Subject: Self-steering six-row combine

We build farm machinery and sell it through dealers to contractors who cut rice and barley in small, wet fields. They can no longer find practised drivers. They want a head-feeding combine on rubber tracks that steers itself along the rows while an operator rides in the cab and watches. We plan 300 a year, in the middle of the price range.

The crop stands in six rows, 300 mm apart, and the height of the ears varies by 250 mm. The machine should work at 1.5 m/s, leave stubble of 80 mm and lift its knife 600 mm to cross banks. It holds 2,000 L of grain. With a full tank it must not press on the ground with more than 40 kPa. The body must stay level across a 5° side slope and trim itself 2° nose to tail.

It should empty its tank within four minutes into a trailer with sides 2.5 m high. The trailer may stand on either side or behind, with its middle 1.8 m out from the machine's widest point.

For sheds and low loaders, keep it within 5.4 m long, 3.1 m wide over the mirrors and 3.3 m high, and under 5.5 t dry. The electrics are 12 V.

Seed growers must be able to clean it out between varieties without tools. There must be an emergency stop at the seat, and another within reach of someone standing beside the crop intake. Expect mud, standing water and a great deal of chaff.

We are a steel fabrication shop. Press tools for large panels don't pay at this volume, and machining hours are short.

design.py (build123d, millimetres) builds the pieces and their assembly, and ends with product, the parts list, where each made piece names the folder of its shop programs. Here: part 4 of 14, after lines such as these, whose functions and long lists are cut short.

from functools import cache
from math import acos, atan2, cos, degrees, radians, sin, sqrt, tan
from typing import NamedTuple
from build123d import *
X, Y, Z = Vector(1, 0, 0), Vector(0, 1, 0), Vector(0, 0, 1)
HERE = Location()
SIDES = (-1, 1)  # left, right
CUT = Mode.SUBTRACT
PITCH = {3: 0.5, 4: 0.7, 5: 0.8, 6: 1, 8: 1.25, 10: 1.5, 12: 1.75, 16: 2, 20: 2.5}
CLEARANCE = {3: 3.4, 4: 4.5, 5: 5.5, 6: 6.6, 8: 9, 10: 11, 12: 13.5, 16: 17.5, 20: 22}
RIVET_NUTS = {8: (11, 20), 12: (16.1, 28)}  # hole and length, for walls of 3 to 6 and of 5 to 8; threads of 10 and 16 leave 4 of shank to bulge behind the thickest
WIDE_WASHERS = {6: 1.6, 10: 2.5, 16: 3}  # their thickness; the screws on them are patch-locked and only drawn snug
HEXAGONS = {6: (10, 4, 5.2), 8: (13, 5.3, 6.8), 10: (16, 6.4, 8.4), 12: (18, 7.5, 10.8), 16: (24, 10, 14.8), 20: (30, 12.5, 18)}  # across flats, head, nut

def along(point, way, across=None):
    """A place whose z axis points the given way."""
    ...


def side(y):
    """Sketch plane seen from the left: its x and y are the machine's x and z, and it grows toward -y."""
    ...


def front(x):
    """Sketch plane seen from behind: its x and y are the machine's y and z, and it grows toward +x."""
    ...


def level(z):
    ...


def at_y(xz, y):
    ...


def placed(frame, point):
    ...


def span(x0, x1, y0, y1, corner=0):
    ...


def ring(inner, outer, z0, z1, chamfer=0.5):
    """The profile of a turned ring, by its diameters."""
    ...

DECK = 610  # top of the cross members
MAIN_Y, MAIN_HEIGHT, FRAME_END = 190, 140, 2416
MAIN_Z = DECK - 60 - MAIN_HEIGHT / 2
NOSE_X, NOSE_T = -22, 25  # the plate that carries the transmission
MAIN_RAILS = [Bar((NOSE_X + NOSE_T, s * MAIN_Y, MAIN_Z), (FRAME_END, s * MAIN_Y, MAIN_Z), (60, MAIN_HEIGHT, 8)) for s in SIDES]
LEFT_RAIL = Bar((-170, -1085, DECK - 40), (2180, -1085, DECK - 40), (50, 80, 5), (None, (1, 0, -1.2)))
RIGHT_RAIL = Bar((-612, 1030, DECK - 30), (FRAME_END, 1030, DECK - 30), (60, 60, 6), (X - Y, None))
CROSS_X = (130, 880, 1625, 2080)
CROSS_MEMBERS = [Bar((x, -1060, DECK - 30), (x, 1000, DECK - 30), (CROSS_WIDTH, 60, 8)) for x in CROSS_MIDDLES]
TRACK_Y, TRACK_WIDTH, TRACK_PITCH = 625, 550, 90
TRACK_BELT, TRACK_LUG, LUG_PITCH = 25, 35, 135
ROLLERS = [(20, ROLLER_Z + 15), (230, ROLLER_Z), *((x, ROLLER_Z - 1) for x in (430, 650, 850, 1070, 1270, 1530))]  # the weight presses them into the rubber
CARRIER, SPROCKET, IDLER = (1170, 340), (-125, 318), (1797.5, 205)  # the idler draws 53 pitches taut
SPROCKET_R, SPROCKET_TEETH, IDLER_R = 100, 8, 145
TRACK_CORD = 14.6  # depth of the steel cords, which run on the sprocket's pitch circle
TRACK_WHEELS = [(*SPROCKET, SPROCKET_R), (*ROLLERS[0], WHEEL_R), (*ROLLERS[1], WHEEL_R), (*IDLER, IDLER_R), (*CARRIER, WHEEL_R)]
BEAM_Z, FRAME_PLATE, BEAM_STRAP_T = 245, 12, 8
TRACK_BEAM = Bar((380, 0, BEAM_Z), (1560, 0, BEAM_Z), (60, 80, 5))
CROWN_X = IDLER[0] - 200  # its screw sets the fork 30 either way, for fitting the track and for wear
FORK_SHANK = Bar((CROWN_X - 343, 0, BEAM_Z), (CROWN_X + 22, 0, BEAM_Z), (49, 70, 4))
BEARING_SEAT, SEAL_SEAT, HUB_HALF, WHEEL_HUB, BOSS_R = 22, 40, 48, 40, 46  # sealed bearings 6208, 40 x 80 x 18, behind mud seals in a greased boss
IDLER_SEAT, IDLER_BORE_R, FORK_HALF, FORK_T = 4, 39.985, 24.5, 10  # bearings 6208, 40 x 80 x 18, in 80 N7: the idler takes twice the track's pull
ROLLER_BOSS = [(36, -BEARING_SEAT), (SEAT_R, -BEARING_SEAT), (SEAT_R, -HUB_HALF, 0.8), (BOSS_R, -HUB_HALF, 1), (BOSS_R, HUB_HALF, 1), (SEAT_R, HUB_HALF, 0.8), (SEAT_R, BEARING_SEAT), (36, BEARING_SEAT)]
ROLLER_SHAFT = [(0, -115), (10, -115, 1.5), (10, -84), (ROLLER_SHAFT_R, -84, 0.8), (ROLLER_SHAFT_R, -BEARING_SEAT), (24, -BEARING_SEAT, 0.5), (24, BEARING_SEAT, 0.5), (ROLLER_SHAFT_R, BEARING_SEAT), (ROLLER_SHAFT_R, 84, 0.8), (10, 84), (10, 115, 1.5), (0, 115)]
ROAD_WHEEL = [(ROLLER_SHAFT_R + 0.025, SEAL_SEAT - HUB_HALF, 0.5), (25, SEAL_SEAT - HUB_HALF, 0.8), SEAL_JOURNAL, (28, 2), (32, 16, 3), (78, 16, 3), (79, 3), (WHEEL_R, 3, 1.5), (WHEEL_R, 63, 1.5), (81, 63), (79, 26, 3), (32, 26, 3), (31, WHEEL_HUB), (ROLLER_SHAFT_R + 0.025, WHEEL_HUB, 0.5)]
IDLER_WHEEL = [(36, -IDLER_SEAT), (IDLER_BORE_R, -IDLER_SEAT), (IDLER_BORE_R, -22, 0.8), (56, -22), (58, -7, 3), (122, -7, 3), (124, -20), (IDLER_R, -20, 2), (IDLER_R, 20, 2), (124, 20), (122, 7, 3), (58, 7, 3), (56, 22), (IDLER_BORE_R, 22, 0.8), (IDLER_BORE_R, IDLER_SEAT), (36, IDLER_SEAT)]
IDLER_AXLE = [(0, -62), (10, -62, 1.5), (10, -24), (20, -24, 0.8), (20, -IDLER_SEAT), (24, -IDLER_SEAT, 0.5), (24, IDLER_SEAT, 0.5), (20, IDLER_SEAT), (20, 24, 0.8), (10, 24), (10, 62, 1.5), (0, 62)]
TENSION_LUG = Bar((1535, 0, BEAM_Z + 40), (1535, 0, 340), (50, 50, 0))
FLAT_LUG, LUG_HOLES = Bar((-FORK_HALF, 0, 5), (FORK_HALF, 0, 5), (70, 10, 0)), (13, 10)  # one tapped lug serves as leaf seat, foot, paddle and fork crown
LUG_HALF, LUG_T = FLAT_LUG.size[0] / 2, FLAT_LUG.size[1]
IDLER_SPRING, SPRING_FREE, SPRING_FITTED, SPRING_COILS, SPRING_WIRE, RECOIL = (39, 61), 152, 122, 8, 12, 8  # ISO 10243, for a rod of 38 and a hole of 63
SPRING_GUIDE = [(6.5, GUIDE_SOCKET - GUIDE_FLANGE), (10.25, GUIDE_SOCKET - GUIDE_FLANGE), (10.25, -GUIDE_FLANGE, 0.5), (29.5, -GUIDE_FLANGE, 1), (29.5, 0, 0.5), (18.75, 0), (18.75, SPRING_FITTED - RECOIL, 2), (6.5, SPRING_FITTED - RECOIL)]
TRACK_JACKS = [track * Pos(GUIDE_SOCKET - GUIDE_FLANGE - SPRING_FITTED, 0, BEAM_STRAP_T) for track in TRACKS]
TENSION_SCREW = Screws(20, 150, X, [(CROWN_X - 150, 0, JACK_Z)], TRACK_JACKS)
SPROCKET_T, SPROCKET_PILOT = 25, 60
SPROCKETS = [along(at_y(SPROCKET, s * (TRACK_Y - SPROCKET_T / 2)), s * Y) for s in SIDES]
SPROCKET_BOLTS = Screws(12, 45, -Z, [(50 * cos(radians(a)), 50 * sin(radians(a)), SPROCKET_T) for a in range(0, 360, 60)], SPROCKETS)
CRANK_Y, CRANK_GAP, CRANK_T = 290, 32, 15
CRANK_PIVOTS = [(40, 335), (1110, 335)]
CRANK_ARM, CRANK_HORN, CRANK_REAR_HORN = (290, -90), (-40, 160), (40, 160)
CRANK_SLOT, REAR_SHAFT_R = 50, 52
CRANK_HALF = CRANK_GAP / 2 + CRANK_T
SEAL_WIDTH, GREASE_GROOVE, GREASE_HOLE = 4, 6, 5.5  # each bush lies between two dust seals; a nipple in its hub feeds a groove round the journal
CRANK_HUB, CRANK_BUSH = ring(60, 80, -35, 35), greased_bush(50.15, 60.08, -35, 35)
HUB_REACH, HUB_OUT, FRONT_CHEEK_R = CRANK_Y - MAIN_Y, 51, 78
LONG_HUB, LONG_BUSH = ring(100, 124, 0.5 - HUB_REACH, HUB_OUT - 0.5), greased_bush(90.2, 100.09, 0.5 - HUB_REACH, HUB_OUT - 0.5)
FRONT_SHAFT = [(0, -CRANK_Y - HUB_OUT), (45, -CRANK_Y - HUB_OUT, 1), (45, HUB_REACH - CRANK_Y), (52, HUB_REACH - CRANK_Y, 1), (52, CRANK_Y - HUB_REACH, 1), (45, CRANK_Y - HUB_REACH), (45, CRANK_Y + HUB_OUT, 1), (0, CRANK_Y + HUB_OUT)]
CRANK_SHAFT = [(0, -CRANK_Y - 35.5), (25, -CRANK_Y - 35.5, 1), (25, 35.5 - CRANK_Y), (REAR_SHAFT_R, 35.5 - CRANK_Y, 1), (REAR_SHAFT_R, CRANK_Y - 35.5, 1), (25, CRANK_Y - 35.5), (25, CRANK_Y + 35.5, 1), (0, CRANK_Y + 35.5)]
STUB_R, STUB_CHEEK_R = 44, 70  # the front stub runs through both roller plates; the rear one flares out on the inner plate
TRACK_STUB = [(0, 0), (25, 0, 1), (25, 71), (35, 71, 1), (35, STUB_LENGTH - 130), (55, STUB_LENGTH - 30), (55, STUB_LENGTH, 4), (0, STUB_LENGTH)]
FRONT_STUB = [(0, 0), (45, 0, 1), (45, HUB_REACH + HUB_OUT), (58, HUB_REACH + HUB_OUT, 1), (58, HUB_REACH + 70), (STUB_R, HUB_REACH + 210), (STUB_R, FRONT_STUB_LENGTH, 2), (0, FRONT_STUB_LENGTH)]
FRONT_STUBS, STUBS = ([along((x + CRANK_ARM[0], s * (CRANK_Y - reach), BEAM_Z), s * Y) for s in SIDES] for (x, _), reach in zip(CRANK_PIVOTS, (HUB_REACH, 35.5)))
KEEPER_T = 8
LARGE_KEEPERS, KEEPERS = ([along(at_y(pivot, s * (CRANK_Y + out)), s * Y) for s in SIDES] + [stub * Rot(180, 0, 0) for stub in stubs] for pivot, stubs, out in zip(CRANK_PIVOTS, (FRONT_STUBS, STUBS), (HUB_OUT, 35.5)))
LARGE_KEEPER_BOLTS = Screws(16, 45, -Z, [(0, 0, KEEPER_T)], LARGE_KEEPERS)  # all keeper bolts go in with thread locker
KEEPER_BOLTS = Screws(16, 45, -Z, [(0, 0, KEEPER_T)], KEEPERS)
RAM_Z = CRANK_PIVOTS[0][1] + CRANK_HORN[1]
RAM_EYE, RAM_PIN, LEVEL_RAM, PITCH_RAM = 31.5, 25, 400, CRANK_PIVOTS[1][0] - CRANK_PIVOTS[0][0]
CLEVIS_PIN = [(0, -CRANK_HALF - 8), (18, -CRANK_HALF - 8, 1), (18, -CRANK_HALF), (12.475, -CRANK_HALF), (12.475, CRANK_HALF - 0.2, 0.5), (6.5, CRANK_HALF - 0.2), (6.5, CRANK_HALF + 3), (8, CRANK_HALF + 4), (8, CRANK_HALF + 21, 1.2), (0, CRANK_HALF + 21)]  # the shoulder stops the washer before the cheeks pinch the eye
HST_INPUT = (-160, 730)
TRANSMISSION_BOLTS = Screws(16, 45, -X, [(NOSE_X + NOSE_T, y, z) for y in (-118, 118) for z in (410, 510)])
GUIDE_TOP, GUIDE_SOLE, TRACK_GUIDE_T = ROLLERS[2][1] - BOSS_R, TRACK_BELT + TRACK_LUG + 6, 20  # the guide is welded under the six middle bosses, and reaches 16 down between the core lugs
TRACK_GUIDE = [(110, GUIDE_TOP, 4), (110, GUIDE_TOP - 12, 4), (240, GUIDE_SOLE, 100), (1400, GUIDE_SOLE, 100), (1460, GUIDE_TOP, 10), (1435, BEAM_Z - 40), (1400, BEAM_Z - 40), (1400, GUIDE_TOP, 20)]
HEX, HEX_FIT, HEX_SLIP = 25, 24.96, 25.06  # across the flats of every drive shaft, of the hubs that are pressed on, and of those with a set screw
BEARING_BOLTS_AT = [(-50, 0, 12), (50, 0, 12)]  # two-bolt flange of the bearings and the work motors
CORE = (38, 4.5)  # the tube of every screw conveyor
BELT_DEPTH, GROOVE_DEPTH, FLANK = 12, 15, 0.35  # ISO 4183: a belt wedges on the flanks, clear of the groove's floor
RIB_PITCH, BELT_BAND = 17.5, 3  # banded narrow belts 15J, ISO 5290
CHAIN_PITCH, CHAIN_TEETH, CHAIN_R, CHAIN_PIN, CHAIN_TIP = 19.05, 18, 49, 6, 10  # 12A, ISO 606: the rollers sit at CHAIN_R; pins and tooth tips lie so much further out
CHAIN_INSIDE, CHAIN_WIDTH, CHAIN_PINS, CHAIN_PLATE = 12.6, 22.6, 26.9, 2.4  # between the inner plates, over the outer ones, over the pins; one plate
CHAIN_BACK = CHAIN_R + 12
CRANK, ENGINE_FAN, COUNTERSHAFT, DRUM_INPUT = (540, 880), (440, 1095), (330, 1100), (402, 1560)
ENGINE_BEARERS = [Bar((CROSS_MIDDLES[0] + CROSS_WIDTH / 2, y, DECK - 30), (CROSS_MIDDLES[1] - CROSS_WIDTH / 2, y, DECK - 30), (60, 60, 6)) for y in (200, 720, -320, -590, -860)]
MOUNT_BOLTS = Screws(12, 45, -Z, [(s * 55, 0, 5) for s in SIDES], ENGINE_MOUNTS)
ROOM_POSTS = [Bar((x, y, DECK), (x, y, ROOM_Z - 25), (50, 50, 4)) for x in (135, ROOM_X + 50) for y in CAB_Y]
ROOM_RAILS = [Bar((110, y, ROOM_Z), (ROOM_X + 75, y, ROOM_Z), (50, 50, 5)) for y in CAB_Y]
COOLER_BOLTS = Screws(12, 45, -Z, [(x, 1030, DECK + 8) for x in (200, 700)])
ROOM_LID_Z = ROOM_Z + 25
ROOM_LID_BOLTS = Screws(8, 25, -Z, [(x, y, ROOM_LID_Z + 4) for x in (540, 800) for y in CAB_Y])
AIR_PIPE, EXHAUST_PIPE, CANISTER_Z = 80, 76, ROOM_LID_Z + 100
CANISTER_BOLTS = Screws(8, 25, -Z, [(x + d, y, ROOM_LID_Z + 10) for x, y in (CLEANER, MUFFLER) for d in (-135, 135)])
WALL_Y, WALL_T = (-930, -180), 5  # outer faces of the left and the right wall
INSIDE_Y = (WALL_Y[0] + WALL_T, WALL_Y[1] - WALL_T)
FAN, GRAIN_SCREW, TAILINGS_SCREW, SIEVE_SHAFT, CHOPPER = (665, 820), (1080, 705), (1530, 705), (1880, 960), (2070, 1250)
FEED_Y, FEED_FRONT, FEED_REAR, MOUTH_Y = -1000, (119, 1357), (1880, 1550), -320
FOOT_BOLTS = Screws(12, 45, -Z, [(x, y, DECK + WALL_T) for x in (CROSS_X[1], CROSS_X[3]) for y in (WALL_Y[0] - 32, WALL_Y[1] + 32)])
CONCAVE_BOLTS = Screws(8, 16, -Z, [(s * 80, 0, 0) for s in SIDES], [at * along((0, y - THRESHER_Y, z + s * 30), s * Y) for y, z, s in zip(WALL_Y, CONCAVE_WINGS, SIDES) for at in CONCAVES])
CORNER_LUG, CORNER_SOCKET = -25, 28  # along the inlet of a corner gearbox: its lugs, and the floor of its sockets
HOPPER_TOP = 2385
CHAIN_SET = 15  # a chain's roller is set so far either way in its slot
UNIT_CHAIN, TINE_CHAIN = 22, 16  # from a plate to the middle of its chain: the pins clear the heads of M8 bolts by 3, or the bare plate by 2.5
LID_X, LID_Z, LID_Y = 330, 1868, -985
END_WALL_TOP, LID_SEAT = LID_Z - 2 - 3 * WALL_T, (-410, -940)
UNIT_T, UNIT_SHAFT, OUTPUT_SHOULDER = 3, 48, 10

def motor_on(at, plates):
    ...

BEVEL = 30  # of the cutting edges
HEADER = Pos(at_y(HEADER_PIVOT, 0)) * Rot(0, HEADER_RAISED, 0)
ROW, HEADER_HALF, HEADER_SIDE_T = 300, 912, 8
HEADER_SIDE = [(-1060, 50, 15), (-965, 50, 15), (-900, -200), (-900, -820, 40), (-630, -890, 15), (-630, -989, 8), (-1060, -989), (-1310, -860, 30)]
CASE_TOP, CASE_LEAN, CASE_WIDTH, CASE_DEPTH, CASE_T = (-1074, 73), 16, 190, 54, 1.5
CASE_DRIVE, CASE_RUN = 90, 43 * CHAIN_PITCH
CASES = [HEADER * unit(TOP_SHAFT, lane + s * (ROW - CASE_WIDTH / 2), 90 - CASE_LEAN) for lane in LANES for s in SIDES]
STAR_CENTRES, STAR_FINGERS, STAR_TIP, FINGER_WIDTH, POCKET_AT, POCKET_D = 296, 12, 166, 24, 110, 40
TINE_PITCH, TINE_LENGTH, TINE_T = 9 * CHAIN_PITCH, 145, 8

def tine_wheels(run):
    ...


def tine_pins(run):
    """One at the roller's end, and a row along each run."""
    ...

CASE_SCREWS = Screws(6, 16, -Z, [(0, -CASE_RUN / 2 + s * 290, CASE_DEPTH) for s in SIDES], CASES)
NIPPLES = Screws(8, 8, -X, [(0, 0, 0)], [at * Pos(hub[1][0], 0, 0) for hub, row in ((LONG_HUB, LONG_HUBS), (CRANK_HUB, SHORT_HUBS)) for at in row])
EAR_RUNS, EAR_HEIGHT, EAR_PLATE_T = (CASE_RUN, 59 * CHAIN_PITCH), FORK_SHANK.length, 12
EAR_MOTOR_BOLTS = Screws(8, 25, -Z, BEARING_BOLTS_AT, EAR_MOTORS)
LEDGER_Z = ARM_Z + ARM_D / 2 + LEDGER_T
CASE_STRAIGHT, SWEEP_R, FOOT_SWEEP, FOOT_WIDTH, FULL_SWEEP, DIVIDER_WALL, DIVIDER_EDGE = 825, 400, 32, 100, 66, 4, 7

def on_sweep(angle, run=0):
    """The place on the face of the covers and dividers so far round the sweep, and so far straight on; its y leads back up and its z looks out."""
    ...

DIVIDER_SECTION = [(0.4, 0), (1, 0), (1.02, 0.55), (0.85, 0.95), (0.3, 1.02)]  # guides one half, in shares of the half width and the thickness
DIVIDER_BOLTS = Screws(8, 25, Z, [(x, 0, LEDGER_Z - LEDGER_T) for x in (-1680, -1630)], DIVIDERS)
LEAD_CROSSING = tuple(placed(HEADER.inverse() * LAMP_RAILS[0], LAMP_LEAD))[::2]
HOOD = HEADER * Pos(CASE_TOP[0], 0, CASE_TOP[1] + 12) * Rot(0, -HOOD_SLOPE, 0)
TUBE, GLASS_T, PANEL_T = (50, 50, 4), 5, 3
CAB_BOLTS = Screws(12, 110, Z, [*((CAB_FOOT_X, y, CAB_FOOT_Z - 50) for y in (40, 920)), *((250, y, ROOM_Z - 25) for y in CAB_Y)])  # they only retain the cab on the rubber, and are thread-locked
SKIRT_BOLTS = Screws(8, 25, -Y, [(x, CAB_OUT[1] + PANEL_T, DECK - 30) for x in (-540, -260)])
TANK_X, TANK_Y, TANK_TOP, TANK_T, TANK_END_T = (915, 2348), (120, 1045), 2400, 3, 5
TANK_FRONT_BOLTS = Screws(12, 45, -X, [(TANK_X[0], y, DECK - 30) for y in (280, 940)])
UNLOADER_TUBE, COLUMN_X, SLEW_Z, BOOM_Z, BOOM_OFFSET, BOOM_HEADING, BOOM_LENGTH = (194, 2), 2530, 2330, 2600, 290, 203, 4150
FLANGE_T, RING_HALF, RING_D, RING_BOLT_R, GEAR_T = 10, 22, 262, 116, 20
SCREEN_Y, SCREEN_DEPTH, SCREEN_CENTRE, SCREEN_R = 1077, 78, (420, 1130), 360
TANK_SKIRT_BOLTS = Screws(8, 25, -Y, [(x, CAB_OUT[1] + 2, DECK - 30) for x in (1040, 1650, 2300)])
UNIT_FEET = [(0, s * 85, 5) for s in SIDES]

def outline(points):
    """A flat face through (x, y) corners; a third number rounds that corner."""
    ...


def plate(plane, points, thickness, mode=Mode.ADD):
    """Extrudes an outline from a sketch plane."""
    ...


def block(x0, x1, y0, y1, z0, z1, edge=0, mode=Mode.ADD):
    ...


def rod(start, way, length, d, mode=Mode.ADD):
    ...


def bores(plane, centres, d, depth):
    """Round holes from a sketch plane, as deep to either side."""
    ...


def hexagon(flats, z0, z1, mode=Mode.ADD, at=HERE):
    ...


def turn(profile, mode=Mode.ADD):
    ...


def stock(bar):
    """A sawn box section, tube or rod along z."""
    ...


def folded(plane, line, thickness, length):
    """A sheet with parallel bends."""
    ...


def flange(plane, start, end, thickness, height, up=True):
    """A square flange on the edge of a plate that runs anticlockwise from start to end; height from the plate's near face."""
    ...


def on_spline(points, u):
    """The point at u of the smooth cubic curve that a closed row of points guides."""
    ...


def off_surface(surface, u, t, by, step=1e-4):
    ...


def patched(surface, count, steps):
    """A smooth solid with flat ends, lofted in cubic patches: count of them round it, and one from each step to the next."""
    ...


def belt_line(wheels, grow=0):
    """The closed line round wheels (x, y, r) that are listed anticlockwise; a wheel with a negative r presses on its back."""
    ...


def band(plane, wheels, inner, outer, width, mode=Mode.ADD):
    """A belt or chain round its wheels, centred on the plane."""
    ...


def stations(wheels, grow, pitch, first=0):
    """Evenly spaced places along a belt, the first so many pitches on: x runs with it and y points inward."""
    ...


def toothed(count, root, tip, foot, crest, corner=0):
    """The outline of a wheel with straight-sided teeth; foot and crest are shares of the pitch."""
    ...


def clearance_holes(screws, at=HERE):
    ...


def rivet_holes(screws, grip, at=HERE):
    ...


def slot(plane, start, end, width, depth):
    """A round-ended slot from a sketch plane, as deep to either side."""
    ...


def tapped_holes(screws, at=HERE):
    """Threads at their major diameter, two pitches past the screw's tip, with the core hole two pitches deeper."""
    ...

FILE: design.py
@cache
def make_bolt(size, length):
    """ISO 4017 hexagon bolt."""
    with BuildPart() as piece:
        hexagon(HEXAGONS[size][0], 0, HEXAGONS[size][1])
        rod((0, 0, 0), -Z, length, size)
    return piece.part


@cache
def make_button_screw(size, length):
    """ISO 7380 button head screw."""
    with BuildPart() as piece:
        turn([(0, -length), (size / 2, -length), (size / 2, 0), (0.875 * size, 0), (0.875 * size, 0.1 * size), (0.7 * size, 0.35 * size), (0.36 * size, 0.55 * size), (0, 0.55 * size)])
        hexagon(0.62 * size, 0.2 * size, size, CUT)
    return piece.part


@cache
def make_set_screw(size, length):
    """ISO 4026 set screw."""
    with BuildPart() as piece:
        turn([(0, -length), (size / 2, -length, 0.6), (size / 2, 0), (0, 0)])
        hexagon(size / 2, -size / 2, 0, CUT)
    return piece.part


@cache
def make_lock_nut(size):
    """ISO 7040 nut with a nylon ring."""
    flats, _, height = HEXAGONS[size]
    with BuildPart() as piece:
        hexagon(flats, 0, height)
        rod((0, 0, height), Z, height / 3, 0.9 * flats)
        rod((0, 0, 0), Z, 2 * height, size, CUT)
    return piece.part


@cache
def make_weld_nut(size):
    """ISO 21670 flanged weld nut."""
    with BuildPart() as piece:
        rod((0, 0, 0), Z, size / 5, 2 * size + 6.5)
        hexagon(HEXAGONS[size][0], 0, size)
        rod((0, 0, 0), Z, size, size, CUT)
    return piece.part


@cache
def make_wide_washer(size):
    """ISO 7093 washer."""
    with BuildPart() as piece:
        turn(ring(size + 0.4, 3 * size, 0, WIDE_WASHERS[size], 0.1))
    return piece.part


def weld_thread(size):
    return [{"male": False, "d": size, "pitch": PITCH[size], "from": [0, 0, 0], "to": [0, 0, size]}]


@cache
def make_rivet_nut(size):
    d, length = RIVET_NUTS[size]
    with BuildPart() as piece:
        rod((0, 0, 0), -Z, length, d)
        rod((0, 0, 0), -Z, length, size, CUT)
    return piece.part


def rivet_thread(size):
    return [{"male": False, "d": size, "pitch": PITCH[size], "from": [0, 0, 0], "to": [0, 0, -RIVET_NUTS[size][1]]}]


def end_threads(profile, size):
    """The outside threads of a turned piece: wherever its profile runs at the thread's diameter."""
    runs = [(a[1], b[1]) for a, b in zip(profile, profile[1:]) if a[0] == b[0] == size / 2]
    return [{"male": True, "d": size, "pitch": PITCH[size], "from": [0, 0, a], "to": [0, 0, b]} for a, b in runs]


def stud(screws):
    """The thread of a bought part that screws in by a stud of its own."""
    return [{"male": True, "d": screws.size, "pitch": PITCH[screws.size], "from": [0, 0, 0], "to": [0, 0, -screws.length]}]


def ram_barrel(bore, rod_d, length):
    """A ram's barrel along z, with its eye at the origin and two ports."""
    turn([(0, 42), (bore / 2 + 6, 42, 6), (bore / 2 + 6, length, 4), (rod_d / 2 + 0.05, length), (rod_d / 2 + 0.05, 55), (0, 55)])
    plate(front(-RAM_EYE / 2), [(-28, 45), (-28, -28, 27), (28, -28, 27), (28, 45)], RAM_EYE)
    bores(front(0), [(0, 0)], RAM_PIN + 0.05, RAM_EYE)
    for z in (70, length - 25):
        rod((0, bore / 2, z), Y, 20, 24)


def ram_rod(rod_d, start, length):
    """A ram's rod, with its eye at the given length."""
    rod((0, 0, start), Z, length - 116 - start, rod_d)
    plate(front(-RAM_EYE / 2), [(-22, length - 120), (22, length - 120), (28, length - 40), (28, length + 28, 27), (-28, length + 28, 27), (-28, length - 40)], RAM_EYE)
    bores(front(0), [(0, length)], RAM_PIN + 0.05, RAM_EYE)


def crank_plate(radius, reach, horns):
    """Either cheek of a bell crank, in the xy plane with its pivot at the origin."""
    end = Vector(CRANK_ARM) + Vector(CRANK_ARM).normalized() * reach
    extrude(Face(belt_line([(0, 0, radius), (end.X, end.Y, radius - 2)])), amount=CRANK_T, dir=Z)
    extrude(Face(belt_line([(0, 0, radius), *((*horn, 32) for horn in horns)])), amount=CRANK_T, dir=Z)
    bores(Plane.XY, horns, RAM_PIN, 2 * CRANK_T)


def oval_flange():
    """A two-bolt flange on z = 0."""
    extrude(Face(belt_line([(-50, 0, 13), (0, 0, 36), (50, 0, 13), (0, 0, 36)])), amount=12, dir=Z)
    bores(Plane.XY, [seat[:2] for seat in BEARING_BOLTS_AT], CLEARANCE[8], 20)


def v_belt(y, wheels, belt):
    """A V belt whose back, or the underside of whose band, runs at the pulleys' rims."""
    banded = belt.ribs > 1
    for middle in belt.middles:
        band(side(y + middle), wheels, -BELT_DEPTH, banded, belt.width - 2 * FLANK * BELT_DEPTH)
        band(side(y + middle), wheels, -4, banded, belt.width - 2.9)
    if banded:
        band(side(y), wheels, 0.5, BELT_BAND, 2 * belt.middles[-1] + belt.width)


def back_roller(r, length):
    turn([(0, -6.5), (6, -6.5), (6, -0.45), (10, -0.45), (10, 0), (r, 0, 1), (r, length, 1), (0, length)])


def canister(at, top, pipe, humps):
    """A can on two legs, with a flexible sleeve below that is clamped on the engine's pipe."""
    x, y = at
    for s in SIDES:
        plate(side(y + 40), [(x + s * r, z) for r, z in ((150, ROOM_LID_Z + 4), (150, ROOM_LID_Z + 10), (110, ROOM_LID_Z + 10), (110, CANISTER_Z), (104, CANISTER_Z), (104, ROOM_LID_Z + 4))], 80)
    rod((x, y, CANISTER_Z), Z, top - CANISTER_Z, 240)
    rod((x, y, CANISTER_Z), -Z, 122, pipe + 6)
    for k in range(humps):
        rod((x, y, ROOM_LID_Z + 15 + 60 * k / humps), Z, 36 / humps, pipe + 22)
    rod((x, y, CANISTER_Z), -Z, 122, pipe - 0.04, CUT)
    clearance_holes(CANISTER_BOLTS)


def flighting(d, pitch, length, facets=18, hand=-1):
    """Flighting to be welded on the core tube. It carries toward +z as it turns about +z, or about -z if it is right-handed (hand 1)."""
    inner = (CORE[0] / 2 + 0.02) / cos(radians(180 / facets))
    sections = [[placed(Pos(0, 0, k * pitch / facets) * Rot(0, 0, hand * 360 * k / facets), (r, 0, z)) for r, z in ((inner, 0), (d / 2, 0), (d / 2, 3), (inner, 3))] for k in range(int(facets * (length - 3) / pitch) + 1)]
    rings = [sections[0], sections[-1]]
    for (a, b, c, e), (p, q, r, s) in zip(sections, sections[1:]):
        rings += [(a, b, q), (a, q, p), (e, c, r), (e, r, s), (b, c, r, q), (a, e, s, p)]
    add(Solid(Shell([Face(Wire.make_polygon(corners)) for corners in rings])).fix())


def hex_hub(profile, screw_z, throw=0, flat=HERE):
    """A turned piece that slips on a hexagon shaft, so far off centre, with the thread of its set screw."""
    turn(profile)
    hexagon(HEX_SLIP, -60, 60, CUT, Pos(-throw, 0, 0))
    rod(flat.position + (-throw, 0, screw_z), Plane(flat).y_dir, 60, 8, CUT)


def hex_pulley(profile):
    hex_hub(profile, profile[-1][1] - 6.5)


def side_wall(points, y, foot):
    """A thresher wall with a foot folded outward, and the holes that both walls have."""
    plate(side(y), points, WALL_T)
    for x in (CROSS_X[1], CROSS_X[3]):
        flange(side(y), (x - 60, DECK + 3 * WALL_T), (x + 60, DECK + 3 * WALL_T), WALL_T, 52 + WALL_T * (foot < 0), up=foot < 0)
    bores(side(y), [COUNTERSHAFT, FAN, SIEVE_SHAFT, CHOPPER], 40, 10)
    clearance_holes(CONCAVE_BOLTS)
    for z in (FAN[1] - 92, FAN[1] + 92):  # air inlets
        slot(side(y), (FAN[0] - 65, z), (FAN[0] + 65, z), 90, 10)


def end_wall(x, foot, mouth, up):
    """An end of the threshing chamber: the stalks pass under the edge called mouth, and the lid lies on its flange."""
    plate(front(x), [(INSIDE_Y[0], foot), (INSIDE_Y[1], foot), (INSIDE_Y[1], 1745), (-292, END_WALL_TOP), (LID_Y + 7, END_WALL_TOP, 5), *mouth, (MOUTH_Y, 1470, 20), (MOUTH_Y, 1290, 20), (INSIDE_Y[0], 1290)], WALL_T)
    flange(front(x), *((y, END_WALL_TOP) for y in LID_SEAT), WALL_T, 45 + WALL_T * up, up)


def corner_gearbox(bore, half=30):
    """A bevel gearbox that sits in a tube's elbow: inlet from -z, outlet toward +x, and two lugs that reach the tube."""
    block(-half, 40 + half / 3, -half, half, -40 - half / 3, half, half - 24)
    block(-11, 11, -bore / 2, bore / 2, CORNER_LUG - 11, CORNER_LUG + 11)
    rod((0, 0, -200), Z, 400, bore - 0.3, Mode.INTERSECT)
    for way in (-Z, X):
        rod(way * -1, way, 70, 40.1, CUT)


def corner_socket():
    turn([(0, 6.8), (6, 6.8), (20, 20.8), (20, 62, 1), (0, 62)])
    hexagon(HEX_FIT, CORNER_SOCKET, 70, CUT)


def bevel(edge, thickness):
    """Grinds a cutting edge on a plate that lies on z = 0; the metal is to the left of the edge."""
    run = (thickness + 0.5) / tan(radians(BEVEL))
    for a, b in zip(edge, edge[1:]):
        way = (Vector(b) - Vector(a)).normalized()
        wedge = Plane(Vector(a) - way * run, Z.cross(way), way) * outline([(0, 0), (run, thickness + 0.5), (0, thickness + 0.5)])
        extrude(wedge, amount=(Vector(b) - Vector(a)).length + 2 * run, dir=way, mode=CUT)


def chain(wheels, sprockets, plane):
    """A roller chain whose side plates straddle the wheels."""
    band(plane, wheels, -3, CHAIN_BACK - CHAIN_R, CHAIN_WIDTH)
    band(plane, wheels, CHAIN_PIN - 3.5, CHAIN_PIN + 3.5, CHAIN_PINS)
    band(plane, wheels, -4, 0, CHAIN_INSIDE, CUT)
    bores(plane, sprockets, 2 * (CHAIN_R + CHAIN_TIP), 4.5)


def toothed_chain(wheels):
    """A conveyor chain with a row of teeth on either side of its pinch rod."""
    chain(wheels, [(0, 0)], level(UNIT_CHAIN))
    tooth = Solid.extrude(Pos(0, 0, UNIT_CHAIN) * outline([(-13, 2), (0, -12), (13, 2)]), Z * CHAIN_PLATE)
    add([at * Pos(0, 0, z) * tooth for at in stations(wheels, CHAIN_BACK - CHAIN_R, 4 * CHAIN_PITCH) for z in (-CHAIN_WIDTH / 2, CHAIN_WIDTH / 2 - CHAIN_PLATE)])


def tine_chain(run):
    """A chain with a long pin for each tine."""
    chain(tine_wheels(run), [(0, 0)], level(TINE_CHAIN))
    for pin in tine_pins(run):
        rod((*pin, TINE_CHAIN), Z, CHAIN_PINS / 2 + TINE_T + 3, 6)


def ear_plate(run):
    """The plate of an ear chain; its motor's bolts end inside it."""
    strip((0, 20), (0, -run), 48, EAR_PLATE_T)
    stud_slot(Pos(0, -run, -EAR_PLATE_T / 2))
    bores(Plane.XY, [(0, 0)], 40, 2 * EAR_PLATE_T)
    tapped_holes(EAR_MOTOR_BOLTS._replace(frames=[motor_on(HERE, EAR_PLATE_T)]))


def divider_body(sections, less):
    """A broad shoe with a low crown and round shoulders, so much under its skin, on a flat sole."""
    places = [on_sweep(angle, run) for angle, run, *_ in sections]
    guides = [[placed(at, (s * half * x, 0, bottom + (top - bottom) * z)) for s in SIDES for x, z in DIVIDER_SECTION[::s]] for at, (_, _, half, top, bottom) in zip(places, sections)]

    @cache
    def stringer(u):
        row = [on_spline(points, u) for points in guides]
        return [row[0] * 2 - row[1], *row, row[-1] * 2 - row[-2]]

    def spot(u, t):
        p = off_surface(lambda u, t: on_spline(stringer(u), t), u, t, -less)
        end = {0: places[0], len(places) - 1: places[-1]}.get(t)
        return p.project_to_plane(Plane(end * Rot(90, 0, 0))) if end else p

    shoe = patched(spot, len(guides[0]), range(len(places)))
    if less:
        shoe = shoe.split(Plane(places[0] * Rot(90, 0, 0)).offset(less), Keep.TOP).split(Plane(places[-1] * Rot(90, 0, 0)).offset(-less), Keep.BOTTOM)
    shoe = shoe.split(level(LEDGER_Z + less), Keep.TOP)
    return shoe.fillet(DIVIDER_EDGE - less, shoe.faces().filter_by(GeomType.PLANE).sort_by(Axis.Z)[-1].edges())


def pickup_cover(lane):
    """A cover with two lips, whose rolled foot narrows on the side of its lane."""
    half, knee, back = CASE_WIDTH / 2 - 1.5 - 2 * CASE_T, CASE_DRIVE - CASE_STRAIGHT, level(CASE_DEPTH - CASE_T)
    plate(back, span(-half, half, knee, CASE_DRIVE), CASE_T)
    revolve(side(knee) * outline(span(-half, half, CASE_DEPTH - CASE_T, CASE_DEPTH)), Axis((0, knee, CASE_DEPTH + SWEEP_R), -X), FOOT_SWEEP)
    chord, reach = Plane(Pos(0, knee, CASE_DEPTH + SWEEP_R) * Rot(-FOOT_SWEEP / 2, 0, 0) * Pos(0, 0, -SWEEP_R)), SWEEP_R * sin(radians(FOOT_SWEEP / 2))
    taper = [(half + 1, reach), (half - 26, 0, 500), (FOOT_WIDTH - half - 6, -reach - 2), (half + 1, -reach - 2)]
    extrude(chord * outline([(lane * x, *rest) for x, *rest in taper]), amount=40, both=True, mode=CUT)
    for s in SIDES:
        flange(back, *[(s * half, y) for y in (knee + 10, CASE_DRIVE)][::s], CASE_T, 13, up=False)
    clearance_holes(CASE_SCREWS, CASES[0])


def divider(sections):
    add(divider_body(sections, 0))
    add(divider_body(sections, DIVIDER_WALL), mode=CUT)
    bores(level(LEDGER_Z), [seat[:2] for seat in DIVIDER_BOLTS.seats], RIVET_NUTS[8][0], DIVIDER_WALL + 1)


def header_side(y, ear):
    """A side plate, with an ear that reaches up under the hood."""
    plate(side(y), HEADER_SIDE, HEADER_SIDE_T)
    plate(side(y), [tuple(placed(HEADER.inverse() * HOOD, at_y(p, 0)))[::2] for p in ear], HEADER_SIDE_T)
    bores(side(y), [LEAD_CROSSING], 30, 10)


def stud_slot(at, reach=CHAIN_SET):
    """The slot in which a chain's roller is set."""
    slot(Plane(at), (0, -CHAIN_SET), (0, reach), CLEARANCE[10], 10)


def strip(start, end, half, thickness=UNIT_T):
    """A round-ended strip of a unit's plate."""
    extrude(Pos(0, 0, -thickness) * Face(belt_line([(*start, half), (*end, half)])), amount=thickness, dir=Z)


def sharpen(teeth, thickness):
    """Grinds the three edges of every tooth."""
    run = (thickness + 0.5) / tan(radians(BEVEL))
    wedges = []
    for a, b in ((Vector(a), Vector(b)) for tooth in teeth for a, b in zip(tooth, tooth[1:])):
        wedges.append(Solid.extrude(Plane(a, Z.cross(b - a), b - a) * outline([(0, 0), (run, thickness + 0.5), (0, thickness + 0.5)]), b - a))
    add(wedges, mode=CUT)


def involute(gear):
    """A spur gear's face, with a tooth on the x axis."""
    pitch = gear.module * gear.teeth / 2
    base, root, tip = pitch * cos(radians(20)), pitch - 1.25 * gear.module, pitch + gear.module

    def flank(r, s, turned):
        lean = acos(min(1, base / r))
        a = turned + s * ((gear.module * radians(90) - gear.backlash) / (2 * pitch) + tan(radians(20)) - radians(20) - tan(lean) + lean)
        return Vector(r * cos(a), r * sin(a))

    def foot(s, turned):
        return flank(root, s, turned + s * 0.7 * fillet / root)

    fillet = (0.3 if gear.teeth < 40 else 0.15) * gear.module
    start, edges = max(base, root + fillet), []
    for k in range(gear.teeth):
        turned, following = radians(360 * k / gear.teeth), radians(360 * (k + 1) / gear.teeth)
        for s in SIDES:
            edges.append(Edge.make_spline([flank(start + (tip - start) * (n / 4) ** 1.5, s, turned) for n in range(5)]))
            edges += Wire.make_polygon([foot(s, turned), flank(root + fillet, s, turned), *[flank(start, s, turned)] * (base > root + fillet)], close=False).edges()
        edges += [Edge.make_line(flank(tip, -1, turned), flank(tip, 1, turned)), Edge.make_line(foot(1, turned), foot(-1, following))]
    return Face(Wire(edges))


def star_outline():
    """Fingers with involute flanks of 20 degrees, one on the x axis, and a round pocket between each two."""
    base = STAR_CENTRES / 2 * cos(radians(20))

    def flank(r, s):
        lean = acos(min(1, base / r))
        return (X * r).rotate(Axis.Z, s * degrees(FINGER_WIDTH / STAR_CENTRES + tan(radians(20)) - radians(20) - tan(lean) + lean))

    def neck(s):
        return (X * POCKET_AT).rotate(Axis.Z, s * 180 / STAR_FINGERS) - (Y * s * POCKET_D / 2).rotate(Axis.Z, s * 9)

    finger = [Edge.make_spline([flank(base + (STAR_TIP - base) * (n / 4) ** 1.5, s) for n in range(5)]) for s in SIDES]
    finger += [Edge.make_line(flank(STAR_TIP, -1), flank(STAR_TIP, 1)), *(Edge.make_line(neck(s), flank(base, s)) for s in SIDES)]
    pocket = Edge.make_three_point_arc(neck(1), (X * (POCKET_AT - POCKET_D / 2)).rotate(Axis.Z, 180 / STAR_FINGERS), neck(-1).rotate(Axis.Z, 360 / STAR_FINGERS))
    return Face(Wire([edge.rotate(Axis.Z, 360 * k / STAR_FINGERS) for k in range(STAR_FINGERS) for edge in (*finger, pocket)]))

def tube_flange(thickness):
    rod((0, 0, 0), Z, thickness, RING_D)
    rod((0, 0, 0), Z, thickness, UNLOADER_TUBE[0] - 2 * UNLOADER_TUBE[1], CUT)


def tank_end(x):
    """An end wall that stands on the frame; its window lies under the slope."""
    plate(front(x), [(TANK_Y[0] - 4, DECK - 50, 8), (985, DECK - 50, 8), (985, DECK + 10), (TANK_Y[1] + 4, DECK + 10), (TANK_Y[1] + 4, TANK_TOP), (TANK_Y[0] - 4, TANK_TOP)], TANK_END_T)
    plate(front(x), [(170, 680, 25), (700, 680, 25), (170, 1080, 25)], TANK_END_T, CUT)


def hopper(x0, x1, corners):
    """The top, the face and the slope of a hopper."""
    folded(front(x0), [(TANK_Y[0], HOPPER_TOP), (corners[0][0], HOPPER_TOP), *corners], TANK_T, x1 - x0)


def hopper_end(x0, x1, corners):
    plate(front(0), [(TANK_Y[0], HOPPER_TOP), (corners[0][0], HOPPER_TOP, 9), *corners, (TANK_Y[0], corners[-1][1])], TANK_T)


def screen_window():
    return Pos(*SCREEN_CENTRE) * Face(Wire.make_circle(SCREEN_R - 8))


def electronic_unit(height):
    """A sealed case with two feet and a plug on top."""
    block(-50, 50, -72, 72, 0, height, 6)
    block(-15, 15, -96, 96, 0, UNIT_FEET[0][2])
    block(-28, 28, -48, 48, height - 1, height + 20, 3)

# ---------------------------------------------------------------- pieces


@cache
def make_main_rail():
    with BuildPart() as piece:
        stock(MAIN_RAILS[0])
    return piece.part


@cache
def make_cross_member():
    with BuildPart() as piece:
        stock(CROSS_MEMBERS[1])
        rivet_holes(FOOT_BOLTS, WALL_T, CROSS_MEMBERS[1].place)
        rivet_holes(TANK_FRONT_BOLTS, TANK_END_T, CROSS_MEMBERS[1].place)
    return piece.part


@cache
def make_left_rail():
    with BuildPart() as piece:
        stock(LEFT_RAIL)
    return piece.part


@cache
def make_right_rail():
    with BuildPart() as piece:
        stock(RIGHT_RAIL)
        rivet_holes(COOLER_BOLTS, 8, RIGHT_RAIL.place)
        rivet_holes(SKIRT_BOLTS, PANEL_T, RIGHT_RAIL.place)
        rivet_holes(TANK_SKIRT_BOLTS, 2, RIGHT_RAIL.place)
    return piece.part


@cache
def make_nose_plate():
    with BuildPart() as piece:
        plate(front(NOSE_X), [(s * y, z, 8) for s in (1, -1) for y, z in [(145, 378), (165, 402), (MAIN_Y + 40, 402), (MAIN_Y + 40, 548)][::s]], NOSE_T)
        clearance_holes(TRANSMISSION_BOLTS)
    return piece.part


@cache
def make_crank_hanger():
    with BuildPart() as piece:
        top = MAIN_Z - MAIN_HEIGHT / 2 - CRANK_PIVOTS[0][1]
        plate(side(0), [(-34, top), (-34, 58), (-74, 50, 10), (-74, -74, 60), (74, -74, 60), (150, top)], 20)
        bores(side(0), [(0, 0)], 104.4, 30)
    return piece.part


@cache
def make_front_crank_shaft():
    with BuildPart() as piece:
        turn(FRONT_SHAFT)
        tapped_holes(LARGE_KEEPER_BOLTS, along(at_y(CRANK_PIVOTS[0], 0), Y))
    return piece.part


@cache
def make_crank_shaft():
    with BuildPart() as piece:
        turn(CRANK_SHAFT)
        tapped_holes(KEEPER_BOLTS, along(at_y(CRANK_PIVOTS[1], 0), Y))
    return piece.part


@cache
def make_ram_lug():
    with BuildPart() as piece:
        plate(side(0), [(-36, 36, 30), (-36, -36, 30), (105, -36), (105, DECK - 60 - RAM_Z), (45, DECK - 60 - RAM_Z), (45, 100), (20, 100)], CRANK_T)
        bores(side(0), [(0, 0)], RAM_PIN, 30)
    return piece.part


@cache
def make_ram_gusset():
    """Takes the lift ram's 60 kN straight into the main rail."""
    with BuildPart() as piece:
        plate(level(-10), [(0, MAIN_Y + 30), (220, MAIN_Y + 30), (40, CRANK_Y + CRANK_HALF), (0, CRANK_Y + CRANK_HALF)], 20)
    return piece.part


@cache
def make_front_crank_plate():
    with BuildPart() as piece:
        crank_plate(FRONT_CHEEK_R, 0, [CRANK_HORN])
        bores(Plane.XY, [(0, 0), CRANK_ARM], 124.4, 30)
    return piece.part


@cache
def make_crank_web():
    with BuildPart() as piece:
        plate(level(62.3), span(0, Vector(CRANK_ARM).length - 10, -CRANK_GAP / 2, CRANK_GAP / 2), 12)
    return piece.part


@cache
def make_rear_crank_plate():
    """Its slot lets the body pitch."""
    with BuildPart() as piece:
        crank_plate(56, CRANK_SLOT, [CRANK_REAR_HORN, CRANK_HORN])
        bores(Plane.XY, [(0, 0)], 80.4, 30)
        ends = [Vector(CRANK_ARM) + Vector(CRANK_ARM).normalized() * (s * CRANK_SLOT) for s in SIDES]
        extrude(Face(belt_line([(p.X, p.Y, 25.15) for p in ends])), amount=CRANK_T, dir=Z, mode=CUT)
    return piece.part


@cache
def make_crank_hub():
    with BuildPart() as piece:
        turn(CRANK_HUB)
        rod((0, 0, 0), X, 70, NIPPLES.size, CUT)
    return piece.part


@cache
def make_long_hub():
    with BuildPart() as piece:
        turn(LONG_HUB)
        rod((0, 0, 0), X, 70, NIPPLES.size, CUT)
    return piece.part


@cache
def make_long_bush():
    with BuildPart() as piece:
        turn(LONG_BUSH)
        rod((0, 0, 0), X, 70, GREASE_HOLE, CUT)
    return piece.part


@cache
def make_crank_bush():
    with BuildPart() as piece:
        turn(CRANK_BUSH)
        rod((0, 0, 0), X, 70, GREASE_HOLE, CUT)
    return piece.part


@cache
def make_track_beam():
    with BuildPart() as piece:
        stock(TRACK_BEAM)
    return piece.part


@cache
def make_roller_plate():
    """Scalloped side plate that hangs the roller bosses under the beam, with a cheek round each stub."""
    with BuildPart() as piece:
        plate(side(0), span(30, 1555, BEAM_Z - 55, BEAM_Z + 37, 5), FRAME_PLATE)
        plate(side(0), span(ROLLERS[0][0], ROLLERS[2][0], BEAM_Z - 115, BEAM_Z), FRAME_PLATE)  # ahead of the beam the plates alone carry the rollers
        for x, z in (*ROLLERS, CARRIER):
            end = z + (55 if z > BEAM_Z else -55)
            plate(side(0), [(x - 55, BEAM_Z), (x - 55, end, 53), (x + 55, end, 53), (x + 55, BEAM_Z)], FRAME_PLATE)
        for x, _ in CRANK_PIVOTS:
            rod((x + CRANK_ARM[0], 0, BEAM_Z), -Y, FRAME_PLATE, 2 * STUB_CHEEK_R)
        bores(side(0), [*ROLLERS, CARRIER], 2 * BOSS_R + 0.4, 20)
        bores(side(0), [(CRANK_PIVOTS[0][0] + CRANK_ARM[0], BEAM_Z)], 2 * STUB_R + 0.4, 20)
    return piece.part


@cache
def make_roller_boss():
    with BuildPart() as piece:
        turn(ROLLER_BOSS)
    return piece.part


@cache
def make_beam_strap():
    with BuildPart() as piece:
        plate(Plane.XY, span(TRACK_BEAM.start[0] + 10, 1385, -26, 26), BEAM_STRAP_T)
    return piece.part


@cache
def make_front_stub():
    with BuildPart() as piece:
        turn(FRONT_STUB)
        tapped_holes(LARGE_KEEPER_BOLTS, FRONT_STUBS[0])
    return piece.part


@cache
def make_track_stub():
    with BuildPart() as piece:
        turn(TRACK_STUB)
        tapped_holes(KEEPER_BOLTS, STUBS[0])
    return piece.part


@cache
def make_tension_lug():
    with BuildPart() as piece:
        stock(TENSION_LUG)
        tapped_holes(TENSION_SCREW, TRACK_JACKS[0] * TENSION_LUG.place)
    return piece.part


@cache
def make_flat_lug():
    with BuildPart() as piece:
        stock(FLAT_LUG)
        bores(Plane(FLAT_LUG.place.inverse()), [(s * LUG_HOLES[0], LUG_HOLES[1]) for s in SIDES], 6, 2 * LUG_T)
    return piece.part


@cache
def make_track_guide():
    """Runs between the track's core lugs and keeps it on."""
    with BuildPart() as piece:
        plate(side(TRACK_GUIDE_T / 2), TRACK_GUIDE, TRACK_GUIDE_T)
    return piece.part


@cache
def make_roller_shaft():
    with BuildPart() as piece:
        turn(ROLLER_SHAFT)
    return piece.part


@cache
def make_bearing_outer_ring():
    with BuildPart() as piece:
        turn(ring(52.7, 80, 0, SEAL_SEAT - BEARING_SEAT, 0.3))
    return piece.part


@cache
def make_bearing_inner_ring():
    with BuildPart() as piece:
        turn(ring(39.99, 52.6, 0, SEAL_SEAT - BEARING_SEAT, 0.3))
    return piece.part


@cache
def make_mud_seal():
    with BuildPart() as piece:
        turn(ring(50.02, 80.02, SEAL_SEAT, HUB_HALF, 0.3))
    return piece.part


@cache
def make_grease_nipple():
    """DIN 71412 A."""
    with BuildPart() as piece:
        hexagon(9, 0, 3)
        turn([(0, -NIPPLES.length), (NIPPLES.size / 2, -NIPPLES.length), (NIPPLES.size / 2, 3), (2.4, 5.5), (3.25, 7.5), (2.2, 10), (0, 10)])
    return piece.part


@cache
def make_dust_seal(d):
    with BuildPart() as piece:
        turn(ring(d + 0.02, d + 10.05, 0, SEAL_WIDTH, 0.3))
    return piece.part


@cache
def make_flange_nut():
    """ISO 7043 flanged lock nut M20."""
    with BuildPart() as piece:
        rod((0, 0, 0), Z, 3, 42.8)
        hexagon(HEXAGONS[20][0], 0, HEXAGONS[20][2])
        rod((0, 0, 0), Z, 24, 27)
        rod((0, 0, 0), Z, 24, 20, CUT)
    return piece.part


@cache
def make_thin_nut():
    """DIN 985 nut M16 with a nylon ring."""
    with BuildPart() as piece:
        hexagon(HEXAGONS[16][0], 0, 10.5)
        rod((0, 0, 0), Z, 16, 22)
        rod((0, 0, 0), Z, 16, 16, CUT)
    return piece.part


@cache
def make_road_wheel():
    with BuildPart() as piece:
        turn(ROAD_WHEEL)
    return piece.part


@cache
def make_fork_shank():
    with BuildPart() as piece:
        stock(FORK_SHANK)
    return piece.part


@cache
def make_fork_cheek():
    """Open toward the rear, so that the track's pull seats the axle."""
    with BuildPart() as piece:
        x, z = IDLER
        plate(side(0), [(CROWN_X, z - 5, 5), (x - 40, z - 40, 30), (x + 40, z - 40, 10), (x + 40, z + 40, 10), (CROWN_X + 40, 335, 30), (CROWN_X, 335, 5)], FORK_T)
        plate(side(0), [(x - 10.2, z - 10.2, 10), (x + 50, z - 10.2), (x + 50, z + 10.2), (x - 10.2, z + 10.2, 10)], FORK_T, CUT)
    return piece.part


@cache
def make_idler():
    with BuildPart() as piece:
        turn(IDLER_WHEEL)
    return piece.part


@cache
def make_idler_axle():
    with BuildPart() as piece:
        turn(IDLER_AXLE)
    return piece.part


@cache
def make_idler_spacer():
    with BuildPart() as piece:
        rod((0, 0, 0), Z, FORK_HALF - IDLER_SEAT - 18, 51)
        bores(Plane.XY, [(0, 0)], 40.3, 5)
    return piece.part


@cache
def make_spring_guide():
    with BuildPart() as piece:
        turn(SPRING_GUIDE)
    return piece.part


@cache
def make_idler_spring():
    """Flat wire, with ground ends."""
    with BuildPart() as piece:
        (inner, outer), pitch = IDLER_SPRING, SPRING_FITTED / SPRING_COILS
        coil = Wire([Edge.make_helix(pitch, pitch, (inner + outer) / 4, center=(0, 0, pitch * k)) for k in range(-1, SPRING_COILS + 1)])
        sweep(Plane.XZ * outline(span(inner / 2, outer / 2, -pitch - SPRING_WIRE / 2, SPRING_WIRE / 2 - pitch)), coil, is_frenet=True)
        block(-outer, outer, -outer, outer, 0, SPRING_FITTED, mode=Mode.INTERSECT)
    return piece.part


@cache
def make_large_keeper():
    with BuildPart() as piece:
        rod((0, 0, 0), Z, KEEPER_T, 120)
        clearance_holes(LARGE_KEEPER_BOLTS, LARGE_KEEPERS[0])
    return piece.part


@cache
def make_levelling_ram_barrel():
    with BuildPart() as piece:
        ram_barrel(80, 40, 245)
    return piece.part


@cache
def make_lift_ram_rod():
    with BuildPart() as piece:
        ram_rod(40, 150, LEVEL_RAM)
    return piece.part


@cache
def make_pitch_ram_rod():
    """The same ram, ordered with a lengthened rod."""
    with BuildPart() as piece:
        ram_rod(40, 120, PITCH_RAM)
    return piece.part


@cache
def make_clevis_pin():
    with BuildPart() as piece:
        turn(CLEVIS_PIN)
    return piece.part


@cache
def make_transmission():
    with BuildPart() as piece:
        block(-300, NOSE_X, -150, 150, 205, 600, 25)
        block(-290, -40, -330, -20, 570, 850, 20)
        rod(at_y(HST_INPUT, -420), Y, 100, 110)  # gear pump of 38 cc for the rams and the work motors
        rod(at_y(SPROCKET, -575), Y, 1150, 100)
        for s in SIDES:
            rod(at_y(SPROCKET, s * 145), s * Y, 25, 170)
            rod(at_y(SPROCKET, s * 100), s * Y, 480, 60.1, CUT)
        rod(at_y(HST_INPUT, -90), Y, 100, 45.1, CUT)
        tapped_holes(TRANSMISSION_BOLTS)
    return piece.part


@cache
def make_drive_axle():
    with BuildPart() as piece:
        turn([(0, -512), (30, -512), (30, -37), (66, -37, 2), (66, 0, 1), (SPROCKET_PILOT / 2, 0), (SPROCKET_PILOT / 2, 32, 2), (0, 32)])
        tapped_holes(SPROCKET_BOLTS, SPROCKETS[0])
    return piece.part


@cache
def make_pump_shaft():
    with BuildPart() as piece:
        rod((0, 0, 0), Z, 74, 45)
        hexagon(HEX, 74, 164)
    return piece.part


@cache
def make_sprocket():
    with BuildPart() as piece:
        plate(Plane.XY, toothed(SPROCKET_TEETH, SPROCKET_R - 12, SPROCKET_R + 21, 0.5, 0.16), SPROCKET_T)
        rod((0, 0, 0), Z, SPROCKET_T, 2 * SPROCKET_R)  # the track's cores seat on it
        rod((0, 0, 0), Z, SPROCKET_T, 2 * SPROCKET_R + 36, Mode.INTERSECT)
        bores(Plane.XY, [(0, 0)], SPROCKET_PILOT + 0.3, 30)
        clearance_holes(SPROCKET_BOLTS, SPROCKETS[0])
    return piece.part


@cache
def make_rubber_track():
    """Lugs outside; inside, a core with two guide lugs at each pitch, and between the cores the holes for the sprocket's teeth."""
    with BuildPart() as piece:
        band(side(0), TRACK_WHEELS, 0, TRACK_BELT, TRACK_WIDTH)
        lug = Solid.extrude(Pos(0, 0, -TRACK_WIDTH / 2) * outline([(-26, 10), (-24, -2), (-10, -TRACK_LUG), (10, -TRACK_LUG), (24, -2), (26, 10)]), Z * TRACK_WIDTH)
        add([side(0) * (at * lug) for at in stations(TRACK_WHEELS, TRACK_BELT, LUG_PITCH)])
        core = Solid.extrude(outline([(-16, -6), (16, -6), (9, 22), (-9, 22)]), Z * 16)
        add([side(0) * (at * Pos(0, TRACK_CORD, z) * core) for at in stations(TRACK_WHEELS, TRACK_CORD, TRACK_PITCH, 0.5) for z in (-44, 28)])
        hole = Solid.extrude(Pos(0, 0, -15) * outline([(-13, -9), (13, -9), (26, 25), (-26, 25)]), Z * 30)
        add([side(0) * (at * hole) for at in stations(TRACK_WHEELS, TRACK_CORD, TRACK_PITCH)], mode=CUT)
    return piece.part


@cache
def make_engine_bearer():
    with BuildPart() as piece:
        stock(ENGINE_BEARERS[0])
        rivet_holes(MOUNT_BOLTS, 5, ENGINE_BEARERS[0].place)
    return piece.part


@cache
def make_room_post():
    with BuildPart() as piece:
        stock(ROOM_POSTS[0])
    return piece.part


@cache
def make_room_rail():
    with BuildPart() as piece:
        stock(ROOM_RAILS[0])
        rivet_holes(ROOM_LID_BOLTS, 4, ROOM_RAILS[0].place)
        clearance_holes(CAB_BOLTS, ROOM_RAILS[0].place)
    return piece.part
